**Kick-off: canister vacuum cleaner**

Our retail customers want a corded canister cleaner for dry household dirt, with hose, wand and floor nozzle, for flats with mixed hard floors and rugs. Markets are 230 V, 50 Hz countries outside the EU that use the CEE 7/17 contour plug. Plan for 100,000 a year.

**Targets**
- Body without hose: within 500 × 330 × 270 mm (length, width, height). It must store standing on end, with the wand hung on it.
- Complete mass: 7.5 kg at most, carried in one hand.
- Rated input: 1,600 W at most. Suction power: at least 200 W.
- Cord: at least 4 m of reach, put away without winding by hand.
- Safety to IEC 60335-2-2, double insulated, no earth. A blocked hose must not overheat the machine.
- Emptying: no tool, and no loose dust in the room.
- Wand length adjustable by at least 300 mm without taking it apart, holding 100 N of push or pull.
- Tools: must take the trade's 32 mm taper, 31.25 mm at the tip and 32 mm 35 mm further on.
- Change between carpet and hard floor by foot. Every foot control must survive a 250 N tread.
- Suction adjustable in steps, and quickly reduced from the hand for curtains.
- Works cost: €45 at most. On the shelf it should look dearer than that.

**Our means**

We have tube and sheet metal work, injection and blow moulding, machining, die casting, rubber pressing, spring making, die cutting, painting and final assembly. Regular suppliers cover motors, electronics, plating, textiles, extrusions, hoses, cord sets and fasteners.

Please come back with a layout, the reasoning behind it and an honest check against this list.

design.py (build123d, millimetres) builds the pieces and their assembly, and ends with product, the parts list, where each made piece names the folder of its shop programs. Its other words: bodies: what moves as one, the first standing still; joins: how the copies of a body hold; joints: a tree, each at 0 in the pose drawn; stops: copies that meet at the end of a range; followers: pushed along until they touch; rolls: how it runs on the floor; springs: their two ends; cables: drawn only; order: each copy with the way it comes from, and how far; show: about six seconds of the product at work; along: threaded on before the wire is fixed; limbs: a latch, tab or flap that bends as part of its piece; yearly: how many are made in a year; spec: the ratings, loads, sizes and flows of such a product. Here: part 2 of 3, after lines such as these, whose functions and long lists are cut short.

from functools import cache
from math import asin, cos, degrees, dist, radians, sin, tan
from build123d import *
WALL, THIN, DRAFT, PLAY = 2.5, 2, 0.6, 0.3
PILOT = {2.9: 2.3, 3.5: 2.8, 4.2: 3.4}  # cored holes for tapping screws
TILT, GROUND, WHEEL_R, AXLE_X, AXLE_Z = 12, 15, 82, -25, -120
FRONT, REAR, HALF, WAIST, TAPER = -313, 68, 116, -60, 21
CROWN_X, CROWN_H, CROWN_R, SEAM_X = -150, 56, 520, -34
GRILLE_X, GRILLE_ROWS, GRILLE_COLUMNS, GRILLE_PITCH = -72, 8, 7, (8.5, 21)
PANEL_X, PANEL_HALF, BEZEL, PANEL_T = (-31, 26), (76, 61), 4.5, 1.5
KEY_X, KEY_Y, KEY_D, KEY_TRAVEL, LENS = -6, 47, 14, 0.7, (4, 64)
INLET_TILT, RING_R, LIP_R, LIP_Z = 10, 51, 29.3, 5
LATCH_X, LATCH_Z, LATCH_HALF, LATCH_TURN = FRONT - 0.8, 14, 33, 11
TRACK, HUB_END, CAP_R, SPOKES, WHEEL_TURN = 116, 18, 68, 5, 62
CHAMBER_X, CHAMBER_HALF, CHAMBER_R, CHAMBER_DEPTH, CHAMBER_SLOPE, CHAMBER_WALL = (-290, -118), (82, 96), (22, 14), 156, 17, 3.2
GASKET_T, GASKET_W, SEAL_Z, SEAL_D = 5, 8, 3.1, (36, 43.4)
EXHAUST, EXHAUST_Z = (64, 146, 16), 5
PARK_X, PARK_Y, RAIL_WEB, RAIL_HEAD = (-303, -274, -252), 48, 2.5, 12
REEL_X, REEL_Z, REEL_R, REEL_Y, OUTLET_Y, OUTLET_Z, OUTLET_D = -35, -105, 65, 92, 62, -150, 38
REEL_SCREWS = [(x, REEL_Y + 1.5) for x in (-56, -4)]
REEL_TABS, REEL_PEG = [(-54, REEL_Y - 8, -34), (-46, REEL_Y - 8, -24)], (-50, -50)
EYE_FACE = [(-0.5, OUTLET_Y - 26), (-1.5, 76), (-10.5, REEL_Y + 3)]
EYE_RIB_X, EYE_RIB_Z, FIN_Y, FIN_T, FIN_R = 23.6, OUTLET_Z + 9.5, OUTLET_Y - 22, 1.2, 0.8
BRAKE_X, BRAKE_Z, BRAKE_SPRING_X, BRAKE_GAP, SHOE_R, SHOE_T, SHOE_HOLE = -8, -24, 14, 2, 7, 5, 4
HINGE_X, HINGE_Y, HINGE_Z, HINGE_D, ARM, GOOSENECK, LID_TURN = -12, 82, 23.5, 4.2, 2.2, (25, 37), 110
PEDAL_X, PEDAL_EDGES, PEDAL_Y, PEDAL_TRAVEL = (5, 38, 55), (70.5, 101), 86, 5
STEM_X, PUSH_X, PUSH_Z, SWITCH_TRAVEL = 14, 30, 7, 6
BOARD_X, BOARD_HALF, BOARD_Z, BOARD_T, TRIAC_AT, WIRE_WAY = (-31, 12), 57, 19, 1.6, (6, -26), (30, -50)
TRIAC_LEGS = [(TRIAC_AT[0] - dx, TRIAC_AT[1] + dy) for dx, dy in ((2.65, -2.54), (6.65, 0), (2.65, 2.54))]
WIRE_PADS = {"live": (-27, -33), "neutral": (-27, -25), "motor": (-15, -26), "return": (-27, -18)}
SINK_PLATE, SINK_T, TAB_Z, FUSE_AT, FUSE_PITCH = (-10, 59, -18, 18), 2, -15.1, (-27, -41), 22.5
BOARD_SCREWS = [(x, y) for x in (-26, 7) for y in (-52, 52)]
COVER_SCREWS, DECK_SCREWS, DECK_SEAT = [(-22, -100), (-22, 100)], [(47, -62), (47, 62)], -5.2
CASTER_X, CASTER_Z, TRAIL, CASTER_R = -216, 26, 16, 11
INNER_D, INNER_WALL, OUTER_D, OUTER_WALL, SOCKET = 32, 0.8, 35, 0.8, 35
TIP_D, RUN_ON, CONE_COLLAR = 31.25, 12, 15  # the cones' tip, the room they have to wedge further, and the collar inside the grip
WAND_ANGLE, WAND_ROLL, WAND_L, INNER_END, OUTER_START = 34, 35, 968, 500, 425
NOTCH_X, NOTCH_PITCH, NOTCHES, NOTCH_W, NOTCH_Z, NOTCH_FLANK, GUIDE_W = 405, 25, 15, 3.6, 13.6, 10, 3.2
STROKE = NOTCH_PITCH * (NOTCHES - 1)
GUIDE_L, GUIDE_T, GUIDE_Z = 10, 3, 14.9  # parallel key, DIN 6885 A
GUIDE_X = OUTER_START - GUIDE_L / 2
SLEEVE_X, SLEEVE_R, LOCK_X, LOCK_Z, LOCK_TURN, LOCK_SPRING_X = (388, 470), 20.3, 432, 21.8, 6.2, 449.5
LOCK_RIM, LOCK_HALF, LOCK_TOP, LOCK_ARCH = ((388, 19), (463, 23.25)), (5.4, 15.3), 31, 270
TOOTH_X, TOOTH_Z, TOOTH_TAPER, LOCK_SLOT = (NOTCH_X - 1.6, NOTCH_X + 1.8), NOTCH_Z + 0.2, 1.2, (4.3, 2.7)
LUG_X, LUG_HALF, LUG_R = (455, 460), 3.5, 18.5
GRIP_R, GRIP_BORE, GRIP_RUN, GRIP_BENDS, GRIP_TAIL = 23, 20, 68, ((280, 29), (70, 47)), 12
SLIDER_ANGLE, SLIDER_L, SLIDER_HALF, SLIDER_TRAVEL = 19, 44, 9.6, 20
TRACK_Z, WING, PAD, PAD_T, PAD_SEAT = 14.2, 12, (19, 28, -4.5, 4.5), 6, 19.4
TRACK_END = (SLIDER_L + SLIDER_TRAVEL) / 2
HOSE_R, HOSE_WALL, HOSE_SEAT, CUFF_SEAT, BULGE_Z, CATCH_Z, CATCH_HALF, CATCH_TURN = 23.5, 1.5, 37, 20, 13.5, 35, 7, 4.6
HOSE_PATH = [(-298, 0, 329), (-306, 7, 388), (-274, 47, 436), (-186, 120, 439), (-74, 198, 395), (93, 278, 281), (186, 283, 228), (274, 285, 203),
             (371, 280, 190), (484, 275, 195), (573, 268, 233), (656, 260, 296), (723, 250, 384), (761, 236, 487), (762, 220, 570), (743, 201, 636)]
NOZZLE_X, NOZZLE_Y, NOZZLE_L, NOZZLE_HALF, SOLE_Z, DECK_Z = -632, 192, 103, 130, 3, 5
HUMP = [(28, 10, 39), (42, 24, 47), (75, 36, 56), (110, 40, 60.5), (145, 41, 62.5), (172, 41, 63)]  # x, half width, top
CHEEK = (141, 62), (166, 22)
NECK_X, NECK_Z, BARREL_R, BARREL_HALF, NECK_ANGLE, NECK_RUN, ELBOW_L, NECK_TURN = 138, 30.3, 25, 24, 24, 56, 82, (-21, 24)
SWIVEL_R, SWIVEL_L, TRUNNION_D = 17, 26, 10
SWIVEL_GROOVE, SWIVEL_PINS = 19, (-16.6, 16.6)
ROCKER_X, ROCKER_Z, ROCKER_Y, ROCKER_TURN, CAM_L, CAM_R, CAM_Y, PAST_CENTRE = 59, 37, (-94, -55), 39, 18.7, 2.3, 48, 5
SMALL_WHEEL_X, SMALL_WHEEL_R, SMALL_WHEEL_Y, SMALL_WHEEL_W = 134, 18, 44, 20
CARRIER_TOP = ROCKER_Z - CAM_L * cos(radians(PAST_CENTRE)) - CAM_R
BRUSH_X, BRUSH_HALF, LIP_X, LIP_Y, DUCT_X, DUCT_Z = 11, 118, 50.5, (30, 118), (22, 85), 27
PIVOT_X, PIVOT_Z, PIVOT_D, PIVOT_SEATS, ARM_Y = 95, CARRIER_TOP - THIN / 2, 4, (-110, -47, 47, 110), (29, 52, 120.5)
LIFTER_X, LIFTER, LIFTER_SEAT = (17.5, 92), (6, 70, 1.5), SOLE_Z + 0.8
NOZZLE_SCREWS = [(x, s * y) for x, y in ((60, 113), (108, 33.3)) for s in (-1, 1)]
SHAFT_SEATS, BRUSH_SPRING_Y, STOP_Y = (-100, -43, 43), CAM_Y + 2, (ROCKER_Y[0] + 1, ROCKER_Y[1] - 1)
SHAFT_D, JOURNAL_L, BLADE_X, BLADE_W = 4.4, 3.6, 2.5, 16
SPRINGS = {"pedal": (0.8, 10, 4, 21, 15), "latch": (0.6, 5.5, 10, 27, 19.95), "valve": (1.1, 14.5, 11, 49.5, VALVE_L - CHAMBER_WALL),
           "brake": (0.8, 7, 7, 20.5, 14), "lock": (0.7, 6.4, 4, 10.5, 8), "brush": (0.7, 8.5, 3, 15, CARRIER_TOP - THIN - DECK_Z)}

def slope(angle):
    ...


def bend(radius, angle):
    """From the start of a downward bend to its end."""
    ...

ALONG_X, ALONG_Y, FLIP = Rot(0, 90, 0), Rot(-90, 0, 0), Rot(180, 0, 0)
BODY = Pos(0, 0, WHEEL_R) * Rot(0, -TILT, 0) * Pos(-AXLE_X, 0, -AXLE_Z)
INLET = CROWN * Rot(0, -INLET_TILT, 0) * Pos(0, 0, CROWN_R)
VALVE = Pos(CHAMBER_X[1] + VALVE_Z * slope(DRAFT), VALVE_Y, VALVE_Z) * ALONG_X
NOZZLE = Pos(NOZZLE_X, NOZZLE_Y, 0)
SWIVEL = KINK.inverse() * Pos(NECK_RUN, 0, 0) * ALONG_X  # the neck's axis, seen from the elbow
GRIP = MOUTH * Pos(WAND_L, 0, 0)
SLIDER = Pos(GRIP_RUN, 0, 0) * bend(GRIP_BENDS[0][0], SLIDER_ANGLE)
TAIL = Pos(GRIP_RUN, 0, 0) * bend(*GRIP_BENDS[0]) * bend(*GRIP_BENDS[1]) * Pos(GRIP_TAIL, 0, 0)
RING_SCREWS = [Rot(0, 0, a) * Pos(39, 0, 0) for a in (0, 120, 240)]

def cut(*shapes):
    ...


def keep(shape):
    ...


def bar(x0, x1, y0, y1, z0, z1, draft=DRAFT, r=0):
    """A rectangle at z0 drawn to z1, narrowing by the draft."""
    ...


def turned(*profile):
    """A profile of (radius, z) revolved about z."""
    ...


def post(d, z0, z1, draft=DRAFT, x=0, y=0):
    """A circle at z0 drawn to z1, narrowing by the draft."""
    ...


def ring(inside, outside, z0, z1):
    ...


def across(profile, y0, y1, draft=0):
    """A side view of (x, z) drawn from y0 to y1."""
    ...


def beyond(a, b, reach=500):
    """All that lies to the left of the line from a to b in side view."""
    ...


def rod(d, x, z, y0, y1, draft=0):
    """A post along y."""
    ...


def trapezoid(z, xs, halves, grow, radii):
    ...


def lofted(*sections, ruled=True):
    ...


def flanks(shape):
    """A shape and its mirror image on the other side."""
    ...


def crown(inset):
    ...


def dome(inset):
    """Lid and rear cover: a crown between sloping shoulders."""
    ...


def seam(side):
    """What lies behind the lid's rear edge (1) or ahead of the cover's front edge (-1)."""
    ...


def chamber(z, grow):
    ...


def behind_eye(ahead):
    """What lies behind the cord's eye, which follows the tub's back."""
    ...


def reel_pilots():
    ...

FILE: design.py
def make_reel_frame():
    """It hangs under the deck and carries the reel, the stud and spring seat of the brake, and the open eye that the plug comes home in."""
    foot = lambda x: (x, AXLE_Z + (GROUND + WALL - WHEEL_R - (x - AXLE_X) * sin(radians(TILT))) / cos(radians(TILT)))
    low, high, x, plate = OUTLET_Z - 20, OUTLET_Z + 20, BRAKE_SPRING_X, (REEL_Y, REEL_Y + 3)
    slot = Pos(0, OUTLET_Y, OUTLET_Z) * Rot(0, 90, 0) * Rot(0, 0, 90) * lofted(*(trapezoid(z, (-30, 6), (7.5, 6), 0, (1, 5.5)) for z in (10, 50)))
    with BuildPart() as eye:
        add(Pos(0, plate[1], OUTLET_Z) * ALONG_Y * bar(0, 50, -20, 20, 0, EYE_FACE[0][1] - plate[1]) & behind_eye(3))
        add(Pos(0, REEL_Y, EYE_RIB_Z) * ALONG_Y * bar(EYE_RIB_X, 50, -1.5, 1.5, 0, EYE_FACE[0][1] - REEL_Y))  # a rib carries the upper arm to the tub's fin
        add(across([(-9, low), (40, low), (40, high), (-9, high)], *plate))
        cut(behind_eye(0), slot)
    with BuildPart() as p:
        add([across([foot(REEL_X - 20), foot(REEL_X + 20), (REEL_X + 20, -157), (0, -157), (x + 6, high), (x + 6, -42), (x - 7, -42), (0, -16), (0, -WALL),
                     (REEL_X - 25, -WALL), (REEL_X - 40, -60), (REEL_X - 40, -110), (REEL_X - 20, -150)], *plate), eye.part,
             Pos(x, 0, -43.5) * ALONG_Y * bar(-5, 5, -1.5, 1.5, REEL_Y, 81, 0.5), post(4.6, -43, -38, x=x, y=PEDAL_Y),
             rod(9, BRAKE_X, BRAKE_Z, REEL_Y, PEDAL_Y + 1.7, DRAFT), rod(5.15, BRAKE_X, BRAKE_Z, PEDAL_Y + 1.7, 76, DRAFT), *(post(7.6, -WALL, -16.5, 0, *at) for at in REEL_SCREWS)])
        cut(*reel_pilots(), rod(5, BRAKE_X, BRAKE_Z, plate[1], PEDAL_Y + 4, 1), rod(2.3, BRAKE_X, BRAKE_Z, plate[1], 79, DRAFT), rod(4, REEL_X, REEL_Z, *plate), rod(5.2, *REEL_PEG, *plate))
    return p.part

def make_reel_hub():
    """The reel's fixed part: spindle, back plate with a peg against turning, and the slip rings' terminals."""
    (x, z), face = REEL_PEG, REEL_Y - 2.5
    with BuildPart() as p:
        add([rod(16, REEL_X, REEL_Z, 50, face), rod(24, REEL_X, REEL_Z, 50, 52), rod(56, REEL_X, REEL_Z, face, REEL_Y), bar(x - 8, x + 8, face, REEL_Y, REEL_Z, -20, 0),
             rod(5, x, z, REEL_Y, REEL_Y + 3), *(bar(x - 3, x + 3, y, face, z - 0.4, z + 0.4, 0) for x, y, z in REEL_TABS)])
        cut(rod(PILOT[3.5], REEL_X, REEL_Z, REEL_Y - 12, REEL_Y))
    return p.part


def make_reel_drum():
    """The drum with 5 m of cord wound on it; its wide flange takes the brake."""
    return turned((8.15, 52.2), (REEL_R, 52.2), (REEL_R, 54), (56, 54), (56, 78), (REEL_R, 78), (REEL_R, REEL_Y - 3), (12, REEL_Y - 3), (12, REEL_Y - 2.7), (8.15, REEL_Y - 2.7))


def make_brake_lever():
    """The rewinding drum draws the shoe on; the paying-out drum eases it. The gap under the pedal lets the shoe follow 1.7 mm of wear."""
    shoe, tip, peg, x, z, spring = REEL_Z + REEL_R + SHOE_R - 0.3, PUSH_Z - BRAKE_GAP, SHOE_HOLE / 2 + 0.3, BRAKE_X, BRAKE_Z, BRAKE_SPRING_X
    with BuildPart() as p:
        add(across([(REEL_X - 4.5, shoe + 3), (REEL_X - 3.5, shoe - 4), (REEL_X + 3, shoe - 4), (x - 4, z - 6), (x + 4, z - 6), (x + 12, -28),
                    (spring - 1.8, -28), (spring - 1.8, -32), (spring + 1.8, -32), (spring + 1.8, -28), (PUSH_X + 3, -28), (PUSH_X + 1.5, tip - 1), (PUSH_X + 0.5, tip),
                    (PUSH_X - 1.5, tip), (PUSH_X - 3, tip - 1.5), (PUSH_X - 4.5, -21), (x + 12, -21), (x + 4, z + 6), (x - 4, z + 6)], PEDAL_Y - 1.5, PEDAL_Y + 1.5))
        add([rod(9.5, x, z, PEDAL_Y, 79.5, DRAFT), Pos(REEL_X, 0, shoe) * ALONG_Y * bar(-peg, peg, -peg, peg, PEDAL_Y, 79)])
        cut(rod(5.35, x, z, PEDAL_Y + 1.5, 79, DRAFT))
    return p.part


def make_brake_shoe():
    h = SHOE_HOLE / 2
    return post(2 * SHOE_R, 0, SHOE_T, 0) - bar(-h, h, -h, h, 0, SHOE_T, 0, 0.5)


def make_plug():
    """CEE 7/17 contour plug: pins 4.8 across and 19 apart."""
    with BuildPart() as p:
        add(turned((0, -8), (5, -8), (7.9, 2), (8, 6), (13, 14), (15, 34), (18.2, 35), (18.2, 40), (0, 40)))
        add([post(4.8, 40, 59, 0, y=y) for y in (-9.5, 9.5)])
    return p.part


# ---- Lid, latch and inlet

def lid_nose_hole():
    return Pos(0, 0, LATCH_Z + 6.5) * ALONG_X * post(6.1, FRONT + 9, -400, 0)


def spoke_edge(turn):
    """The lower and upper end of the edge by which a hinge arm stops the open lid."""
    return [tuple(Vector(-2.4 + z * slope(DRAFT), z).rotate(Axis.Z, -turn) + (HINGE_X, HINGE_Z))[:2] for z in (-GOOSENECK[0], 0)]


def hinge_slab():
    return bar(HINGE_X - GOOSENECK[1] - 0.3, HINGE_X + 9.5, HINGE_Y - ARM, HINGE_Y + ARM, 45, -15)


def over_hinge():
    x, z = HINGE_X - GOOSENECK[0], HINGE_Z
    return across([(x, z), (5, z), (5, 46), (x - 0.3, 46)], 70, 95)


def hinge_arm():
    # A gooseneck: it dips under the cover's front edge, so that the cover's top stays closed
    x, z, (inner, outer) = HINGE_X, HINGE_Z, GOOSENECK
    with BuildPart() as p:
        add([rod(2 * outer, x, z, 70, 95), bar(x - outer - 1, x, 70, 95, z, 45, 0)])
        cut(rod(2 * inner, x, z, 70, 95) & beyond(*spoke_edge(0)), over_hinge())
        keep(hinge_slab())
        add([rod(HINGE_D, x, z, HINGE_Y - 5, HINGE_Y + 5), bar(CHAMBER_X[1] + 6, x - inner - 6, HINGE_Y - 1.2, HINGE_Y + 1.2, z - 12, 60, -DRAFT)])
        keep(crown(1))
    return p.part


def make_lid():
    lean, middle = 60 * slope(0.52), 2 + GASKET_W / 2
    front, low, room = CHAMBER_X[0] - middle, EXHAUST_Z + EXHAUST[2] + PLAY, lofted(chamber(0, middle), chamber(60, middle))
    with BuildPart() as ribs:  # one presses into the gasket; the others bear the suction and keep the exhaust filter down
        add(lofted(chamber(SEAL_Z, middle + 0.5), chamber(SEAL_Z + 60, middle + 0.5 + lean)))
        cut(lofted(chamber(SEAL_Z, middle - 0.5), chamber(SEAL_Z + 60, middle - 0.5 - lean)))
        braces = [bar(-165.5, -164.5, -HALF, HALF, low, 60, -0.5), *flanks(bar(-220.5, -219.5, 78, HALF, 8, 60, -0.5)), *flanks(bar(-124, -100, 17.5, 18.5, 8, 60, -0.5))]
        add([*flanks(bar(front, SEAM_X - 8, 2.5 * GRILLE_PITCH[1] - 0.5, 2.5 * GRILLE_PITCH[1] + 0.5, low, 60, -0.5)), *(brace & room for brace in braces)])
        keep(dome(1))
    ear = across([(FRONT + 1, 0), (LATCH_X - 3, 0), (LATCH_X - 2.7, LATCH_Z + 1), (LATCH_X - 1, LATCH_Z + 3), (FRONT + 4, LATCH_Z + 4)], 25, 32) & bar(FRONT - 9, FRONT + 9, 27.2, 30.3, 0, 20)
    slot = bar(GRILLE_X - 2.1, GRILLE_X + 2.1, -8.5, 8.5, 28, 60, 0)
    grille = [at * slot for at in GridLocations(*GRILLE_PITCH, GRILLE_ROWS, GRILLE_COLUMNS)]
    holes = [Pos((INLET * place * Pos(0, 0, -2)).position) * post(d, -12, 12, 0) for place, d in [(Pos(), 50)] + [(s, 7.4) for s in RING_SCREWS]]
    nicks = flanks(over_hinge() & hinge_slab() & bar(-60, SEAM_X, 70, 95, 0, 46, 0))  # 2 deep in the rear edge, where the mould reaches into the hinge arms
    with BuildPart() as p:
        add(dome(0))
        cut(dome(WALL), seam(1))
        add([ribs.part, *flanks(hinge_arm()), *flanks(ear)])
        cut(*grille, *holes, lid_nose_hole(), *flanks(rod(2.45, LATCH_X, LATCH_Z, 26, 31)), *nicks)
    return p.part


def make_latch():
    """About its pin; the hook catches under the deck's keeper."""
    hook, back = -LATCH_Z - WALL - 0.5, -3.2
    with BuildPart() as p:
        add([ALONG_X * bar(-12, 21, -LATCH_HALF, LATCH_HALF, back, back - THIN, r=2), ALONG_X * bar(-12, -9.8, 2 - LATCH_HALF, LATCH_HALF - 2, back, 2.85, 1)])
        add(flanks(across([(back, -8), (1.6, -2.6), (2.7, -0.8), (2.8, 1), (1.6, 3), (back, 9)], 28, 36) & ALONG_X * bar(-10, 10, LATCH_HALF - 2.6, LATCH_HALF, back, 3, 1)))
        add(across([(back, hook + 0.05), (1.5, hook), (1.5, hook - 0.8), (back, hook - 4.2)], -14, 14) & ALONG_X * bar(10, 25, -12, 12, back, 2, 2))
        add([Pos(0, 0, 6.5) * ALONG_X * post(4.1, back, 2), Pos(0, 0, -10) * ALONG_X * post(3, back, 1.2)])  # spring peg and rest
        cut(rod(2.7, 0, 0, -40, 40))
    return p.part


def make_inlet_ring():
    with BuildPart() as p:
        with BuildSketch(Plane.XZ):
            with BuildLine():
                Polyline((34, 7.5), (LIP_R + 0.8, 7.5), (LIP_R, 6.7), (LIP_R, LIP_Z), (34, LIP_Z))
                ThreePointArc((34, 7.5), (45, 4.5), (RING_R, -1))
                ThreePointArc((34, LIP_Z), (44, 2.4), (RING_R - 2.3, -3))
                Polyline((RING_R - 2.3, -3), (RING_R, -3), (RING_R, -1))
            make_face()
        revolve(axis=Axis.Z)
        cut(INLET.inverse() * crown(0))
        with Locations(*RING_SCREWS):
            add(post(6, -3.85, 5.2, -DRAFT))
            cut(post(PILOT[2.9] + 0.1, -3.85, 4.5))
    return p.part


def make_spigot():
    with BuildPart() as p:
        add(turned((21.4, 0), (45, 0), (45, -6.8), (23.6, -6.8), (23.4, -26), (20.6, -28), (20.1, -68), (19.2, -72), (17.6, -72), (18.1, -24), (21.15, -24)))
        keep(INLET.inverse() * crown(WALL))
        with Locations(*RING_SCREWS):
            cut(post(3.3, 0, -9, 0))
    return p.part


def make_inlet_seal():
    return ring(*SEAL_D, 0, 4)


# ---- Rear cover, pedals and control panel

def pedal_outline(grow, z0, draft=1):
    """A pedal takes up a rear corner of the cover's crown, inside its shoulder, so that the cover keeps a full wall beside it."""
    (front, side, rear), (inner, outer) = PEDAL_X, PEDAL_EDGES
    with BuildPart() as p:
        with BuildSketch(Plane.XY.offset(z0)) as s:
            Polygon((front, inner), (rear, inner), (side, outer), (front, outer), align=None)
            fillet(s.vertices(), 5)
            if grow:
                offset(amount=grow)
        extrude(amount=40, taper=draft)
    return p.part


def lens_slot(grow, z0, z1):
    return bar(KEY_X - LENS[0] / 2 - grow, KEY_X + LENS[0] / 2 + grow, -LENS[1] / 2 - grow, LENS[1] / 2 + grow, z0, z1, r=1 + grow)


def make_cover():
    with BuildPart() as inside:  # guides for pedals and keys, bosses for screws from underneath, and ribs that keep the lid's pins in their lugs
        add([*flanks(pedal_outline(1.7, PUSH_Z, -DRAFT)), *(post(KEY_D + 3.4, 26.6, 45, -1, KEY_X, y) - Pos(KEY_X, y) * bar(-10, -6, -1.2, 1.2, 26, 30.5, 1) for y in (-KEY_Y, KEY_Y)),
             *(post(6, 0, 45, -DRAFT, x, y) for x, y in COVER_SCREWS), *(post(7.6, 0, 45, -DRAFT, x, y) for x, y in DECK_SCREWS),
             *(rib for y in (HINGE_Y - 3.5, HINGE_Y + 3.5) for rib in flanks(bar(HINGE_X - 2, HINGE_X + 2, y - 1, y + 1, HINGE_Z + (HINGE_D + PLAY) / 2, 40, -DRAFT)))])
        keep(dome(1))
    gate = bar(SEAM_X - 5, HINGE_X - 8, HINGE_Y - ARM - 0.5, HINGE_Y + ARM + 0.5, 0, 45) - beyond(*spoke_edge(LID_TURN))  # a hinge arm comes out here, and stops under its top
    with BuildPart() as p:
        add(dome(0))
        cut(dome(WALL) - Pos(1.8, 0, 0) * seam(-1), seam(-1))  # a front wall shuts the board off when the lid is open
        add(inside.part)
        cut(*flanks(pedal_outline(PLAY + 0.1, 0)), lens_slot(0.1, 24, 40), *flanks(gate), *(post(KEY_D + 0.6, 26, 45, x=KEY_X, y=y) for y in (-KEY_Y, KEY_Y)),
            *(post(PILOT[2.9] + 0.15, 0, 22, x=x, y=y) for x, y in COVER_SCREWS), *(post(PILOT[3.5] + 0.1, 0, 9.3, x=x, y=y) for x, y in DECK_SCREWS))
    return p.part


@cache
def pedal_body(inset):
    """Its tread lies flush in the cover's surface."""
    return pedal_outline(-inset, PEDAL_TRAVEL) & dome(inset)

@cache
def make_rewind_pedal():
    (front, side, _), (inner, outer), y, seat = PEDAL_X, PEDAL_EDGES, PEDAL_Y, SPRINGS["pedal"][4]
    with BuildPart() as inside:
        add([bar(STEM_X - 0.6, STEM_X + 0.6, inner + 1.5, outer - 1.5, seat, 35, -DRAFT), bar(front + 1.5, STEM_X + 6, y - 0.6, y + 0.6, seat, 35, -DRAFT),
             post(6.45, -10.5, 35, -0.5, STEM_X, y), bar(STEM_X + 5.7, PUSH_X + 8, y - 0.8, y + 0.8, PUSH_Z, 35, -DRAFT)])  # the last rib pushes the switch or the brake, and stiffens the tread
        cut(post(4.2, -10.5, 35, 0.5, STEM_X, y))  # the hollow stem guides it in the deck
        keep(pedal_body(1) + post(10, -11, PUSH_Z, 0, STEM_X, y))
    with BuildPart() as p:
        add([pedal_body(0), bar(front - 1.6, side, inner - 1.6, outer - 8, PEDAL_TRAVEL, PUSH_Z, 0, 4)])
        cut(pedal_body(THIN))
        add(inside.part)
    return p.part


def make_power_pedal():
    return make_rewind_pedal().mirror(Plane.XZ)


def make_mains_switch():
    # Snap-in push switch; it trips after 2.5 of its 6 mm
    with BuildPart() as p:
        add([bar(-7, 7, -7, 7, 0, 1.5, 0), bar(-5.9, 5.9, -5.9, 5.9, 0, -22, 0), *flanks(bar(-2.4, 2.4, 3.6, 4.4, -22, -29, 0))])
        add([across([(s * 5.8, -WALL - 0.05), (s * 6.4, -WALL - 0.05), (s * 5.8, -8)], -2, 2) for s in (-1, 1)])
        cut(post(5.2, 2, -4 - SWITCH_TRAVEL, 0))
    return p.part


def make_switch_plunger():
    return post(5, -4, PUSH_Z, 0)


def panel_outline(inset, low, high):
    """The panel's outline between two heights above the crown."""
    with BuildPart() as p:
        extrude(trapezoid(10, PANEL_X, PANEL_HALF, -inset, (4.5, 12)), 40, dir=(0, 0, 1))
        keep(crown(-high))
        cut(crown(-low))
    return p.part


def make_bezel():
    with BuildPart() as p:
        add(panel_outline(0, 0, PANEL_T + 0.3))
        cut(panel_outline(BEZEL, -1, 3))
    return p.part


def make_panel():
    with BuildPart() as p:
        add(panel_outline(BEZEL + 0.1, 0, PANEL_T))
        cut(lens_slot(0.1, 24, 40), *flanks(post(KEY_D + 0.6, 26, 45, x=KEY_X, y=KEY_Y)))
    return p.part


def make_lens():
    with BuildPart() as p:
        add(lens_slot(0, 24, 40) & crown(-PANEL_T))
        cut(crown(WALL + 1))
        add((lens_slot(2.5, 24, 40) & crown(WALL)) - crown(WALL + 1.5))
    return p.part


def key_body(inset):
    with BuildPart() as p:
        add(post(KEY_D + 0.2 - 2 * inset, 24.5, 45))
        split(bisect_by=Plane(Pos(0, 0, 35.6 - inset) * Rot(0, 16, 0)), keep=Keep.BOTTOM)
        fillet(p.faces().sort_by(Axis.Z)[-1].edges(), 2 - inset)
    return p.part


def make_key():
    with BuildPart() as p:
        add([key_body(0), post(KEY_D + 3, 24.5, 26, 0), bar(-8.3, -6, -0.8, 0.8, 25, 29.5, 1)])  # flange, and a lug against turning
        cut(key_body(1.5))
        add(post(2.4, BOARD_Z + BOARD_T + 2.5, 34.8, -DRAFT))
    return p.part


def make_key_switch():
    return bar(-2.35, 2.35, -1.75, 1.75, 0, 1.65, 0) - post(2.1, 2, 1 - KEY_TRAVEL, 0)


def make_key_switch_stem():
    return post(2, 1, 2.5, 0)


def make_board():
    with BuildPart() as p:
        add(bar(*BOARD_X, -BOARD_HALF, BOARD_HALF, 0, BOARD_T, 0))
        cut(*(post(3.2, -1, 3, 0, x, y) for x, y in BOARD_SCREWS), *(post(1.6, -1, 3, 0, x, y) for x, y in WIRE_PADS.values()))
        cut(Pos(*FUSE_AT) * post(2.7, -1, 3, 0, FUSE_PITCH / 2))  # the fuse holder's peg
    return p.part


def make_triac():
    # TO-220, hanging under the board with the back of its tab at x = 0
    with BuildPart() as p:
        add([bar(-4.4, 0, -5, 5, -2.8, -11.8, 0), bar(-1.3, 0, -5, 5, -11, -18, 0)])
        add([Pos(x - TRIAC_AT[0], y - TRIAC_AT[1]) * bar(-0.25, 0.25, -0.4, 0.4, 0, -2.3, 0) for x, y in TRIAC_LEGS])
        add([bar(-6.9, -2.4, -0.4, 0.4, -1.8, -2.3, 0), *(bar(-2.9, -2.4, y - 0.4, y + 0.4, -1.8, -4, 0) for y in (-2.54, 0, 2.54))])
        cut(Pos(0, 0, TAB_Z) * ALONG_X * post(3.6, -2, 1, 0))
    return p.part


def make_heat_sink():
    # Flat; its lower end reaches into the motor's exhaust
    with BuildPart() as p:
        add(bar(*SINK_PLATE, 0, SINK_T, 0, 2))
        cut(post(3.4, -1, 3, 0))
    return p.part


# ---- Hose, grip and wand

def both_ends(shape):
    return [shape, shape.mirror(Plane.YZ)]


def catch_slits():
    return flanks(bar(-80, -23, CATCH_HALF, CATCH_HALF + 1.5, 0.5, CATCH_Z - 1, 0))


def make_connector():
    with BuildPart() as p:
        add(turned((18.3, -21.3), (20.4, -21.3), (20.85, -20), (21.4, CATCH_Z), (26.35, CATCH_Z), (26.7, 0.5), (28.8, 0.5), (28.95, 8.5), (29.9, BULGE_Z - 1.5),
                   (29.9, BULGE_Z + 1.5), (28.4, 21), (28.2, HOSE_SEAT - 0.5), (26.1, HOSE_SEAT + 3), (25.7, 58), (HOSE_R + 0.3, 58), (HOSE_R + 0.05, HOSE_SEAT), (19, HOSE_SEAT)))
        catch = bar(-40, 0, 1 - CATCH_HALF, CATCH_HALF - 1, 0, 30, 0)  # two, which finger and thumb pinch
        add(both_ends(turned((28, 0.5), (28.8, 0.5), (LIP_R + 2, 4), (LIP_R + 2, LIP_Z - 0.2), (28, LIP_Z - 0.2)) & catch))  # barbs under the ring's lip
        add(both_ends(turned((27.6, 10), (30.6, 10.3), (30.6, 14.5), (28.6, 22), (27.6, 22)) & catch))
        cut(*(s for slit in catch_slits() for s in both_ends(slit)))
    return p.part


def make_hose():
    """Its loop runs in arcs: two join each point of its course to the next, without a kink."""
    a, b = BODY * INLET * Pos(0, 0, HOSE_SEAT), GRIP * TAIL * Pos(CUFF_SEAT, 0, 0) * ALONG_X
    (a0, a1), (b0, b1) = ((end.position, (end * Pos(0, 0, 26)).position) for end in (a, b))
    course = Spline(a1, *HOSE_PATH, b1, tangents=((a1 - a0).normalized(), (b0 - b1).normalized()), tangent_scalars=(1, 1))
    stations = [(point, course.tangent_at(point)) for point in (a1, *map(Vector, HOSE_PATH), b1)]
    with BuildPart() as p:
        with BuildLine():
            Line(a0, a1)
            for (start, leaves), (end, arrives) in zip(stations, stations[1:]):
                chord = end - start
                along = chord.dot(leaves + arrives)
                reach = chord.length ** 2 / (along + (along ** 2 + (2 - 2 * leaves.dot(arrives)) * chord.length ** 2) ** 0.5)
                middle = (start + end + (leaves - arrives) * reach) / 2
                TangentArc(start, middle, tangent=leaves)
                TangentArc(end, middle, tangent=-arrives)
            Line(b1, b0)
        with BuildSketch(Plane(a)):
            Circle(HOSE_R)
            Circle(HOSE_R - HOSE_WALL, mode=Mode.SUBTRACT)
        sweep()
    return p.part


def make_cuff():
    return turned((16.1, -11.6), (19.2, -11.4), (19.2, -9.2), (18, -9), (18, 0.2), (21.8, 0.5), (22.6, 3), (26, 16), (26, 44), (HOSE_R + 0.35, 44.4),
                  (HOSE_R + 0.05, CUFF_SEAT), (22.6, CUFF_SEAT), (22.4, 12), (19.9, 3), (15.8, 2.6))


def cone_r(length):
    """The tool cone's radius, so far from its tip."""
    return (TIP_D + (INNER_D - TIP_D) * length / SOCKET) / 2


@cache
def grip_tube(r):
    with BuildPart() as p:
        add(ALONG_X * post(2 * r, 0, GRIP_RUN, 0))
        place = Pos(GRIP_RUN, 0, 0)
        for radius, angle in GRIP_BENDS:
            add(place * Solid.revolve(Face(Wire.make_circle(r, Plane.YZ)), angle, Axis((0, 0, -radius), (0, 1, 0))))
            place *= bend(radius, angle)
        add(place * ALONG_X * post(2 * r, 0, GRIP_TAIL, 0))
    return p.part


def track(x0, x1, z0, z1, depth, draft=1):
    """A block or pocket of the slider's track, drawn from the grip's middle plane."""
    return SLIDER * across([(x0, z0), (x1, z0), (x1, z1), (x0, z1)], 0, depth, draft)


def track_pockets():
    """The grooves for the slider's wings, with room for its gate's scar, its sunk bed, and the air hole."""
    e, z = TRACK_END + 0.2, TRACK_Z
    return [track(-e, e + 0.7, z, z + 2.2, WING + PLAY), track(-e, e, z + 1, 30, SLIDER_HALF + PLAY), track(3 - e, SLIDER_TRAVEL - 2 - e, z - 4, z + 1, 6.5)]


def grip_rib(bore):
    return ALONG_X * turned((GRIP_BORE + 1, -1.3), (bore, -0.9), (bore, 0.9), (GRIP_BORE + 1, 1.3))


@cache
def grip_half():
    # One of two welded halves, since a grip in one piece needs a curved core
    with BuildPart() as p:
        add(grip_tube(GRIP_R))
        cut(grip_tube(GRIP_BORE))
        add([*(Pos(CONE_COLLAR + x, 0, 0) * grip_rib(bore) for x, bore in ((-2.3, 16.22), (2.3, 16.22), (25, 16))), *(TAIL * Pos(x, 0, 0) * grip_rib(18.25) for x in (-2, -7.6)),
             track(-TRACK_END - 2.4, TRACK_END + 2.8, TRACK_Z - 1.7, 30, 22, -1) & grip_tube(GRIP_R - 1)])  # ribs for the cone and the cuff, and the slider's floor
        cut(Rot(0, 0, -1) * bar(-9, 0, -30, 30, -30, 30, 0), TAIL * Rot(0, 0, 1) * bar(0, 9, -30, 30, -30, 30, 0), bar(-20, 320, -30, 0, -150, 40, 0), *track_pockets())
    return p.part


def grip_tongue(play):
    """It locates the halves for welding; the slider's track interrupts it."""
    with BuildPart() as p:
        add(grip_tube(GRIP_BORE + 1.3 + play))
        cut(grip_tube(GRIP_BORE + 0.1 - 2 * play), track(-TRACK_END - 5, TRACK_END + 5, 10, 30, -5, 0))
        keep(bar(-play, 300, -1.2 - play, 0, -120, 30, 0))
    return p.part


def make_grip_right():
    return grip_half() + grip_tongue(0)


def make_grip_left():
    return grip_half().mirror(Plane.XZ) - grip_tongue(0.1)


def make_grip_cone():
    # The same 32 mm tool cone as on the wand's lower end, so that the wand, the nozzle or any tool goes on the grip
    front, back, end, r = CONE_COLLAR - 1.05, CONE_COLLAR + 1.05, CONE_COLLAR + 28, cone_r(SOCKET + CONE_COLLAR - 1.05)
    return turned((14, -SOCKET), (TIP_D / 2, -SOCKET), (r, front), (19.7, front), (19.7, back), (r, back), (15.9, end), (13.8, end), (13.5, CONE_COLLAR))


def slider_body(inset, proud):
    front, half = TRACK_END - SLIDER_L, SLIDER_HALF - inset
    return bar(front + inset, TRACK_END - inset, -half, half, TRACK_Z + 0.4, 26, 1, 1) & SLIDER.inverse() * grip_tube(GRIP_R + proud)


def make_slider():
    """Drawn open. Its back follows the grip's, with three low ridges for the thumb; the pad under it presses its wings up in their grooves."""
    front = TRACK_END - SLIDER_L
    with BuildPart() as p:
        add([bar(x - 1.6, x + 1.6, -7, 7, 21, 25, 15) for x in (front + 4, front + 8, front + 12)])
        keep(slider_body(0.5, 1))
        add([slider_body(0, 0.2), bar(front, TRACK_END, -WING, WING, TRACK_Z + 0.4, TRACK_Z + 2, 0, 1)])
        cut(slider_body(1.7, -1.6) - bar(PAD[0] - 0.5, TRACK_END, -5, 5, PAD_SEAT, 26, -5))
    return p.part


def make_slider_pad():
    return bar(*PAD, 0, PAD_T, 0, 0.5)


def make_outer_tube():
    # Its upper end is swaged to a socket for the grip's cone; two ramped lugs, pressed out of its lower end, key the lock's sleeve
    end, bore, (z0, z1) = WAND_L, OUTER_D / 2 - OUTER_WALL, LUG_X
    inside = [(bore, OUTER_START), (bore, end - SOCKET - 16), (cone_r(-6) - 0.04, end - SOCKET - 6), (cone_r(SOCKET) - 0.04, end)]
    with BuildPart() as p:
        add(turned(*inside, *((r + OUTER_WALL, z) for r, z in inside[::-1])))
        for i, mode in ((0, Mode.ADD), (OUTER_WALL, Mode.SUBTRACT)):
            lugs = turned((bore + 0.4 - i, z0 - 3), (LUG_R - i, z1 - 1.5), (LUG_R - i, z1 - i), (bore + 0.4 - i, z1 - i))
            add((lugs & bar(-20, 20, i - LUG_HALF, LUG_HALF - i, z0 - 4, z1, 0)).solids(), mode=mode)
    return p.part


def dent(grow):
    """Pressed across the tube: its flanks slope and its corners are round, so that the wall stretches without tearing."""
    half, top = NOTCH_W / 2, INNER_D / 2 + 1
    mouth = half + (top - NOTCH_Z) * slope(NOTCH_FLANK)
    with BuildPart() as p:
        with BuildSketch(Plane.XZ) as s:
            Polygon((-half, NOTCH_Z), (half, NOTCH_Z), (mouth, top), (-mouth, top), align=None)
            fillet(s.vertices().group_by(Axis.Y)[0], INNER_WALL)
            if grow:
                offset(amount=grow)
        extrude(amount=top, both=True)
    return p.part


def guide_groove(z, grow):
    with BuildSketch(Plane((GUIDE_X - STROKE / 2, 0, z))) as s:
        SlotOverall(STROKE + GUIDE_L + 2 * grow, GUIDE_W + 2 * grow)
    return s.sketch.face()


def inner_tube_body(inset):
    r, hollow = INNER_D / 2 - inset, dent(inset)
    with BuildPart() as p:
        add(ALONG_X * turned((0, -SOCKET), (TIP_D / 2 - inset, -SOCKET), (r, 0), (r, INNER_END), (0, INNER_END)))
        cut(*(Pos(NOTCH_X - k * NOTCH_PITCH) * hollow for k in range(NOTCHES)))
        fillet(p.edges(Select.NEW), 2 * INNER_WALL - inset)
    return p.part


def make_inner_tube():
    """A closed tube: its cone is swaged, and the guide groove and the dents are pressed in over a mandrel."""
    r, wall, floor = INNER_D / 2, INNER_WALL, GUIDE_Z - 0.1
    bore = inner_tube_body(wall) - lofted(guide_groove(floor - wall, wall), guide_groove(r, wall))
    with BuildPart() as p:
        add(inner_tube_body(0))
        cut(lofted(guide_groove(floor, 0), guide_groove(r - 0.45, 0), guide_groove(r + 0.15, 0.6)), bore)
    return p.part


def make_guide_key():
    return extrude(SlotOverall(GUIDE_L, GUIDE_T), GUIDE_T)


def make_wand_seal():
    # Its plug is glued in the inner tube and its bead wipes the outer one
    plug, bead = INNER_D / 2 - INNER_WALL - 0.1, OUTER_D / 2 - OUTER_WALL + 0.4
    return turned((13.4, -15), (plug - 0.2, -15), (plug, -6), (plug, 0), (bead - 0.7, 0), (bead, 2.5), (bead - 0.05, 3.5), (bead - 0.9, 6), (14, 6), (13.6, 1))


def sleeve_bores():
    # For the inner tube, and for the outer tube, whose end shuts the guide key in its groove
    (x0, x1), r, big, half = SLEEVE_X, INNER_D / 2 + 0.15, OUTER_D / 2 + 0.12, GUIDE_T / 2 + 0.05
    groove = ALONG_X * bar(-GUIDE_Z - GUIDE_T - 0.1, -10, -half, half, OUTER_START - GUIDE_L - 0.05, x1, -0.5)
    waist = OUTER_START - GUIDE_L - 2
    seat = ALONG_X * turned((0, waist), (r, waist), (r + 0.12, OUTER_START), (big, OUTER_START), (big + 0.42, x1), (0, x1))
    return ALONG_X * post(2 * r, waist, x0, -DRAFT), seat + groove


def lock_pin_holes():
    return flanks(rod(2.45, LOCK_X, LOCK_Z, 0, 11, -0.5))


def make_sleeve():
    """A barrel that tapers to the inner tube, with the parking rail close along its side."""
    (x0, x1), r = SLEEVE_X, SLEEVE_R
    with BuildPart() as p:
        with BuildSketch() as s:
            with BuildLine():
                back = ThreePointArc((x0 + 0.6, 17.7), (LOCK_X, r), (x1 - 0.6, 19.6))
                Polyline(back @ 0, (x0, 17.2), (x0, 0), (x1, 0), (x1, 19), back @ 1)
            make_face()
        revolve(axis=Axis.X)
        add([bar(LOCK_X - 2.7, LOCK_X + 2.7, -8, 8, 14, LOCK_Z + 3), post(8.4, 18, 21, x=LOCK_SPRING_X), post(4.6, 21, 23.5, x=LOCK_SPRING_X),  # pivot boss and spring seat
             bar(x0 + 10, x1 - 14, -r - 4, -17, -RAIL_WEB / 2, RAIL_WEB / 2, 0), *(bar(x0 + 2, x1 - 10, -r - 5.6, -r - 2.9, 0, z, 4, 1.2) for z in (-RAIL_HEAD / 2, RAIL_HEAD / 2))])
        cut(*sleeve_bores(), *lock_pin_holes(), bar(NOTCH_X - 2.2, NOTCH_X + 2.05, -4.5, 4.5, 12, 22, -DRAFT),  # the window backs the tooth, which then bears in shear
            *(bar(LUG_X[0] - 0.5, LUG_X[1] + 0.05, -LUG_HALF - 0.05, LUG_HALF + 0.05, s * 16, s * 22, -DRAFT) for s in (-1, 1)))  # the outer tube's lugs snap in here
    return p.part


def under_lock():
    """What lies below the button's rim, which drops to an ear at the pivot."""
    ear = across([(LOCK_X - 10, 23), (LOCK_X - 2, LOCK_Z - 2.9), (LOCK_X + 2, LOCK_Z - 2.9), (LOCK_X + 10, 24)], -20, 20)
    return beyond(*LOCK_RIM[::-1]) - ear


@cache
def lock_body(inset):
    """A teardrop: a round pad for the thumb, which tapers and falls to a narrow nose."""
    (x0, _), (x1, _) = LOCK_RIM
    with BuildPart() as p:
        add(lofted(*(trapezoid(z, (x0, x1), LOCK_HALF, -inset - less, (5.5, 12.8)) for z, less in ((17, 0), (33, 0.8)))))
        keep(rod(2 * (LOCK_ARCH - inset), LOCK_SPRING_X, LOCK_TOP - LOCK_ARCH, -20, 20))
        fillet(p.faces().sort_by(Axis.Z)[-1].edges(), 2.8 - inset)
    return p.part


def lock_slot(y0, y1):
    # The button floats along the wand on its pin, so that the sleeve's window takes both push and pull off the tooth
    with BuildPart() as p:
        with BuildSketch(Plane.XZ.offset(-y1)), Locations((LOCK_X, LOCK_Z)):
            SlotOverall(*LOCK_SLOT)
        extrude(amount=y1 - y0)
    return p.part


def lock_tooth():
    # Its tip has the slope of the dents' flanks, and clears their round corners
    (x0, x1), knee, top, taper = TOOTH_X, TOOTH_Z + TOOTH_TAPER, 26, TOOTH_TAPER * slope(NOTCH_FLANK)
    lean = (top - knee) * slope(DRAFT)
    with BuildPart() as p:
        with BuildSketch(Plane.XZ) as s:
            Polygon((x0 + taper, TOOTH_Z), (x1 - taper, TOOTH_Z), (x1, knee), (x1 + lean, top), (x0 - lean, top), (x0, knee), align=None)
            fillet(s.vertices().group_by(Axis.Y)[0], INNER_WALL)
        extrude(amount=5, both=True)
        keep(bar(x0 - 1, x1 + 1, -4, 4, TOOTH_Z, top, -DRAFT))
    return p.part


def make_lock_button():
    dish = Pos(LOCK_SPRING_X, 0, LOCK_TOP + 39.1) * Rot(0, -90, 0) * Solid.make_sphere(40, angle1=-30, angle2=30)
    with BuildPart() as p:
        add(lock_body(0))
        cut(lock_body(THIN), under_lock(), dish, lock_slot(-20, 20))
        add([lock_tooth(), post(4.6, 29.5, 27, x=LOCK_SPRING_X)])  # spring peg
    return p.part


# ---- Nozzle

def elbow_bores():
    socket = ALONG_X * turned((0, -9), (15.1, -9), (cone_r(-RUN_ON) - 0.04, ELBOW_L - SOCKET - RUN_ON), (cone_r(SOCKET) - 0.04, ELBOW_L), (0, ELBOW_L))  # for the 32 mm tool cone
    throat = post(27.8, -SWIVEL_L, 3, 0) & bar(-20, 20, -13.4, 13.4, -SWIVEL_L, 3, 0)  # two cores meet along its flats
    return socket - SWIVEL * post(60, 3, -20, 0), SWIVEL * throat


def make_elbow():
    """Its spigot swivels in the neck, so that a twist of the wand steers the nozzle."""
    r, groove, floor = SWIVEL_R, -SWIVEL_GROOVE, SWIVEL_PINS[1] - 1.4
    with BuildPart() as p:
        add(ALONG_X * turned((0, -9), (19.8, -9), (19.7, 14), (19.3, 40), (18.95, ELBOW_L - 1), (18, ELBOW_L), (0, ELBOW_L)))
        cut(SWIVEL * turned((0, 0.1), (r, 0.1), (26, 1), (26, -20), (0, -20)))
        add(SWIVEL * turned((0, -SWIVEL_L), (r, -SWIVEL_L), (r + 0.07, groove - 1.5), (floor, groove - 1.45), (floor, groove + 1.45), (r + 0.1, groove + 1.5), (r + 0.18, 1), (0, 1)))
        cut(*elbow_bores())
    return p.part


def neck_bores():
    seat = NECK_RUN - SWIVEL_L - 0.4
    return ALONG_X * post(31.2, -60, seat, 0.7), ALONG_X * post(2 * SWIVEL_R + 0.4, seat, NECK_RUN + 1, -DRAFT)

def make_neck():
    pin = NECK_RUN - SWIVEL_GROOVE
    with BuildPart() as p:
        add(ALONG_X * turned((0, -BARREL_R), (18.5, -BARREL_R), (18.5, 26.5), (20, 31), (20, NECK_RUN), (0, NECK_RUN)))
        cut(ALONG_Y * ring(2 * BARREL_R - 2, 80, -30, 30) & bar(-50, 0, -30, 30, -30, 30, 0))
        add(flanks(ALONG_Y * turned((0, 0), (BARREL_R, 0), (BARREL_R - 0.26, BARREL_HALF), (BARREL_R - 2, BARREL_HALF), (BARREL_R - 2.3, 1.2), (0, 1.2))))
        add(flanks(rod(TRUNNION_D, 0, 0, 17, BARREL_HALF + 4, DRAFT)))
        cut(*neck_bores(), *flanks(rod(5.5, 0, 0, BARREL_HALF + 4, 18.5, 1)), *(rod(2.45, pin, z, -15, 15) for z in SWIVEL_PINS))
    return p.part


@cache
def hood(inset):
    """The nozzle's head and the hump over its neck."""
    i = inset
    with BuildPart() as head:
        with BuildSketch(Plane.XZ) as s:
            with BuildLine():
                top = ThreePointArc((1 + i, 35.5 - i), (55, 44.5 - i), (NOZZLE_L - 1 - i, 44 - i))
                Polyline(top @ 0, (i, DECK_Z), (NOZZLE_L - i, DECK_Z), top @ 1)
            make_face()
            front, back = s.vertices().sort_by(Axis.Y)[-2:]
            fillet(front, 16 - i)
            fillet(back, 5 - i)
        extrude(amount=NOZZLE_HALF + 5, both=True)
        keep(bar(-10, NOZZLE_L + 10, i - NOZZLE_HALF, NOZZLE_HALF - i, DECK_Z, 50, 2))
        fillet(head.edges().filter_by(lambda e: e.center().Z > DECK_Z + 1 and abs(e.center().Y) > 100), 4 - i)
    rows = []
    for x, half, top in HUMP:
        with BuildSketch(Plane.YZ.offset(x + i * (x == HUMP[0][0]))) as s:
            Polygon((i - half - 2, DECK_Z), (half + 2 - i, DECK_Z), (half - i, top - i), (i - half, top - i), align=None)
            fillet(s.vertices().group_by(Axis.Y)[-1], 7 - i)
        rows.append(s.sketch.face())
    with BuildPart() as p:
        add([head.part, lofted(*rows, ruled=False)])
    return p.part


def behind_cheeks():
    return [beyond(*CHEEK), beyond(CHEEK[1], (CHEEK[1][0] + 0.5, 0))]


def throat(grow, z, draft):
    # Walls round the neck's barrel, from the level of its axis
    half = BARREL_HALF + PLAY + grow
    return bar(DUCT_X[1] - grow, NECK_X + 20 + 5 * (not grow), -half, half, NECK_Z, z, draft)


def half_bearings(to, reach):
    # Ribs from the level of each axis to a shell, for the pedal's shaft and the brush carrier's pivot
    shaft = [bar(ROCKER_X - 4.7, ROCKER_X + 4.7, y - 1, y + 1, ROCKER_Z, to, -DRAFT) - rod(4.7, ROCKER_X, ROCKER_Z, y - 3, y + 3) for y in SHAFT_SEATS]
    return shaft + [bar(PIVOT_X - 4.7, PIVOT_X + reach, y - 0.8, y + 0.8, PIVOT_Z, to, -DRAFT) - rod(PIVOT_D + PLAY, PIVOT_X, PIVOT_Z, y - 3, y + 3) for y in PIVOT_SEATS]


def make_nozzle_top():
    x, (y0, y1) = ROCKER_X, ROCKER_Y
    with BuildPart() as inside:
        add(throat(1.4, 70, -DRAFT))
        cut(throat(0, 70, DRAFT), rod(TRUNNION_D + 0.4, NECK_X, NECK_Z, -30, 30), bar(NECK_X + 9, 200, -40, 40, 0, 80))
        add(bar(NECK_X - 5, NECK_X - 3, -25, 25, NECK_Z + BARREL_R + PLAY, 70, -DRAFT))
        for sx, sy in NOZZLE_SCREWS:
            add(post(7, NECK_Z, 70, -DRAFT, sx, sy))
        add(half_bearings(70, 8))
        keep(hood(1))
    with BuildPart() as p:
        add(hood(0))
        cut(hood(THIN))
        add(inside.part)
        cut(*behind_cheeks())
        for sx, sy in NOZZLE_SCREWS:
            cut(post(PILOT[3.5] + 0.15, NECK_Z, 42.5 if sx < NOZZLE_L else 56, x=sx, y=sy))
        cut(bar(x - 31, x + 35, y0 - 0.6, y1 + 0.6, 30, 50, 0, 1.5))
        y = SMALL_WHEEL_Y
        add(flanks(Pos(SMALL_WHEEL_X, 0, SMALL_WHEEL_R) * ALONG_Y * turned((0, y - 2.5), (6, y - 2.5), (6, y - 0.2), (4.5, y - 0.2), (4.35, y + 13.3), (1.5, y + 13.3), (1.3, y - 1.5), (0, y - 1.5))))
    return p.part


def channel(grow):
    # The suction channel across the sole and the duct behind it
    return [bar(DUCT_X[0] - grow, 46 + grow, -122 - grow, 122 + grow, SOLE_Z, 11 + grow, 8, 4 + grow),
            bar(DUCT_X[0] - grow, DUCT_X[1] + 1 - grow / 2, -BARREL_HALF + 1 - grow, BARREL_HALF - 1 + grow, SOLE_Z, DUCT_Z - THIN + grow, 1)]


def rocker_stops(y):
    # A rib under each end of the pedal's skirt takes the foot's force past the shaft
    x, z = ROCKER_X, ROCKER_Z
    heel, corner, back = (Vector(p).rotate(Axis.Z, -ROCKER_TURN) + (x, z) for p in ((13, 0), (21, 0), (20.75, 14)))
    front = [(DUCT_X[0] - 1, 12), (x - 30, z), (x - 13, z), (x - 12, 12)]
    rear = [(heel.X - 0.5, DECK_Z), (heel.X, heel.Y), (corner.X, corner.Y), (back.X, back.Y), (back.X + 1, back.Y), (back.X + 1.5, DECK_Z)]
    return [across(side, y - 2, y + 2) & bar(0, NOZZLE_L, y - 0.9, y + 0.9, z, DECK_Z, -DRAFT) for side in (front, rear)]


def make_sole():
    x = ROCKER_X
    with BuildPart() as p:
        add([bar(0, NOZZLE_L, -NOZZLE_HALF, NOZZLE_HALF, DECK_Z, SOLE_Z, r=4.5), bar(NOZZLE_L - 5, CHEEK[1][0] - 6, -42.5, 42.5, DECK_Z, SOLE_Z, r=2)])
        add(throat(1.6, DECK_Z, -DRAFT))
        cut(throat(0, DECK_Z, DRAFT), rod(TRUNNION_D + 0.4, NECK_X, NECK_Z, -30, 30))
        add([*channel(THIN), *(rib for y in STOP_Y for rib in rocker_stops(y))])
        cut(*channel(0))
        add([bar(NECK_X + 14, NECK_X + 16, -25, 25, DECK_Z, DECK_Z + 3.5), bar(NECK_X + 19.8, NECK_X + 21.8, -8, 8, DECK_Z, NECK_Z - 18.55)])  # the barrel's seal and the neck's stop
        for sx, sy in NOZZLE_SCREWS:
            add(post(10.2, NECK_Z, DECK_Z, -DRAFT, sx, sy))
            cut(post(7.1, NECK_Z - WALL, SOLE_Z, -DRAFT, sx, sy), post(4, NECK_Z - 4, NECK_Z, 0, sx, sy))
        add(half_bearings(DECK_Z, 4.7))
        add(flanks(post(6.4, DECK_Z, DECK_Z + 3, x=x + 1, y=BRUSH_SPRING_Y)))
        cut(*flanks(post(3, SOLE_Z, DECK_Z + 1, x=x + 1, y=BRUSH_SPRING_Y)))
        cut(bar(BRUSH_X - 2.7, BRUSH_X + 2, -BRUSH_HALF - 1, BRUSH_HALF + 1, 0, 6, 0), *flanks(bar(LIP_X - 2.3, LIP_X + 1.5, LIP_Y[0] - 1, LIP_Y[1] + 1, 0, 6, 0)))
        cut(beyond((BRUSH_X - 3.5, SOLE_Z), (0, SOLE_Z + 1)), *flanks(bar(DUCT_X[0] + 3, 43, 118, 140, SOLE_Z - 1, SOLE_Z + 1, 15)))  # a ramp over the pile, and air ways from the skirting
        cut(*(Pos(lx, 0) * bar(-LIFTER[0] / 2 - 0.1, LIFTER[0] / 2 + 0.1, -LIFTER[1] / 2 - 0.1, LIFTER[1] / 2 + 0.1, LIFTER_SEAT, 0, -1) for lx in LIFTER_X))
    return p.part


def make_lifter():
    # Velour that rolls threads off a carpet
    x, y, t = LIFTER
    return bar(-x / 2, x / 2, -y / 2, y / 2, 0, t, 0, 0.5)


def make_carrier():
    # A ribbed frame that pivots at its back; the cams bear between the pivot and the brush
    top, under, x, half = CARRIER_TOP, CARRIER_TOP - THIN, ROCKER_X, BRUSH_HALF + 4
    with BuildPart() as p:
        add([bar(BRUSH_X - 4, PIVOT_X, -half, half, top, under, 0), bar(BRUSH_X - 0.8, BRUSH_X + 0.8, 1 - half, half - 1, top, top + 10)])
        add([rib for y in ARM_Y for rib in flanks(bar(BRUSH_X, PIVOT_X, y - 0.8, y + 0.8, top, top + 10) - beyond((x + 5, top + 10), (PIVOT_X, top + 0.5)))])
        for sx, t, y0, y1 in ((BRUSH_X, 1.5, -BRUSH_HALF, BRUSH_HALF), (LIP_X, 0.8, *LIP_Y), (LIP_X, 0.8, -LIP_Y[1], -LIP_Y[0])):
            add(bar(sx - t - 1.6, sx + t + 1.6, y0 - 1.6, y1 + 1.6, under, under - 6))
            cut(bar(sx - t, sx + t, y0, y1, under, under - 7, -DRAFT))
        add(flanks(post(4.4, under, under - 3, x=x + 1, y=BRUSH_SPRING_Y)))
        cut(*(bar(PIVOT_X - 5.5, PIVOT_X + 1, y - 1.3, y + 1.3, 0, 30, 0) for y in PIVOT_SEATS))
        add(rod(PIVOT_D, PIVOT_X, PIVOT_Z, -half, half))
        cut(bar(DUCT_X[0] - 2.9, 120, -27.5, 27.5, 0, 30, 0), *(bar(x - 5.7, x + 5.7, y - 2, y + 2, 0, 30, 0) for y in SHAFT_SEATS), *(post(12.4, 0, 30, 0, *at) for at in NOZZLE_SCREWS[:2]))
        cut(*(bar(x0, x1, y - 1.9, y + 1.9, 0, 30, 0) for y in STOP_Y for x0, x1 in ((DUCT_X[0] - 1.5, x - 11.3), (x + 8.8, x + 27.2))))
    return p.part


def make_brush():
    return bar(-1.5, 1.5, -BRUSH_HALF, BRUSH_HALF, 0, CARRIER_TOP - THIN, 0)


def make_lip():
    return bar(0, CARRIER_TOP - THIN, 0, LIP_Y[1] - LIP_Y[0], -1, 1, 0, 0.5)


def rocker_body(inset):
    i, (y0, y1) = inset, ROCKER_Y
    return across([(i - 29, 0), (21 - i, 0), (20.7 - i, 12), (20.6 - i, 22 - i * 1.9), (0, 7.5 - i), (i - 28.8, 5.6 - i)], y0, y1) & bar(-40, 40, y0 + i, y1 - i, 0, 30, 1)


def make_rocker():
    """About its shaft, with the cams just past centre."""
    y0, y1 = ROCKER_Y
    tip = (CAM_L * sin(radians(PAST_CENTRE)), -CAM_L * cos(radians(PAST_CENTRE)))
    start, end = y1 - 1.5, CAM_Y + 3
    with BuildPart() as blade:  # the shaft is a flat blade between its journals, so that the far cam keeps step with the pedal
        with BuildSketch(Plane.XZ.offset(-start)), Locations((BLADE_X, 0)):
            SlotOverall(BLADE_W, SHAFT_D)
        extrude(amount=end - start, dir=(0, 1, 0))
        cut(*(bar(-BLADE_W, BLADE_W, y - JOURNAL_L / 2, y + JOURNAL_L / 2, 0, z, -DRAFT) for y in SHAFT_SEATS[1:] for z in (-SHAFT_D, SHAFT_D)))
    with BuildPart() as p:
        add([rocker_body(0), rod(SHAFT_D, 0, 0, SHAFT_SEATS[0] - 3, y0 + 1.5), rod(SHAFT_D, 0, 0, start, end), blade.part])
        cut(rocker_body(THIN))
        for y in (-CAM_Y, CAM_Y):
            cam = across([(-2.2, 0), (tip[0] - CAM_R, tip[1]), (tip[0] + CAM_R, tip[1]), (4.4, 0)], y - 3, y + 3) + rod(2 * CAM_R, *tip, y - 3, y + 3)
            add(cam & bar(-9, 9, y - 1.8, y + 1.8, 0, -25))
    return p.part


def make_small_wheel():
    r, w = SMALL_WHEEL_R, SMALL_WHEEL_W
    return turned((4.7, 0), (6.8, 0), (7, 11), (r - 2.5, 11), (r - 2.2, 0), (r - 0.5, 0), (r, 12), (r - 0.3, w - 1.5), (r - 1.5, w), (r - 2.5, w), (r - 2.7, 16.1),
                  (r - 2.2, 16), (r - 2.3, 13), (4.55, 13))


def make_hub_cap():
    r, w = SMALL_WHEEL_R - 2.75, SMALL_WHEEL_W
    return turned((0, w - 1), (r - 1.6, w - 1.6), (r - 1.5, 13), (r - 0.2, 13), (r + 0.45, 15), (r + 0.45, 15.9), (r, 15.95), (r - 0.05, w), (r - 1.5, w + 0.2), (0, w + 0.8))


def make_washer(inside, outside):
    return ring(inside, outside, 0, 1)


def make_tapping(d, length):
    head, high = {2.9: (5.5, 2.4), 3.5: (6.6, 2.9), 4.2: (8, 3.5)}[d]
    return turned((0, -length), (0.1 * d, -length), (d / 2, 0.8 * d - length), (d / 2, 0), (head / 2, 0), (head / 2, 0.58 * high), (head / 3, high), (0, high))


def make_pin(d, length):
    return post(d, 0, length, 0)


# ---- Assembly

def at(place, *point):
    return [round(v, 3) for v in (place * Pos(*(point or (0, 0, 0)))).position]


def way(place, *direction):
    return [round(a - b, 5) for a, b in zip((place * Pos(*direction)).position, place.position)]


def names(piece, numbers):
    return [f"{piece}-{n}" for n in numbers]


WHEELS = [BODY * Pos(AXLE_X, s * TRACK, AXLE_Z) * Rot(0, TILT - WHEEL_TURN, 0) * Rot(-90 * s, 0, 0) for s in (-1, 1)]
SMALL_WHEELS = [NOZZLE * Pos(SMALL_WHEEL_X, s * SMALL_WHEEL_Y, SMALL_WHEEL_R) * Rot(-90 * s, 0, 0) for s in (-1, 1)]
CASTER = Pos(CASTER_X, 0, 0)
POPPET = BODY * VALVE * Rot(0, DRAFT, 0)
GROMMET = BODY * Pos(*WIRE_WAY)
CONNECTOR = BODY * INLET * Rot(0, 0, 35)
LATCH = BODY * Pos(LATCH_X, 0, LATCH_Z)
SWITCH = BODY * Pos(PUSH_X, -PEDAL_Y, 0)
TRIAC = BODY * Pos(*TRIAC_AT, BOARD_Z)
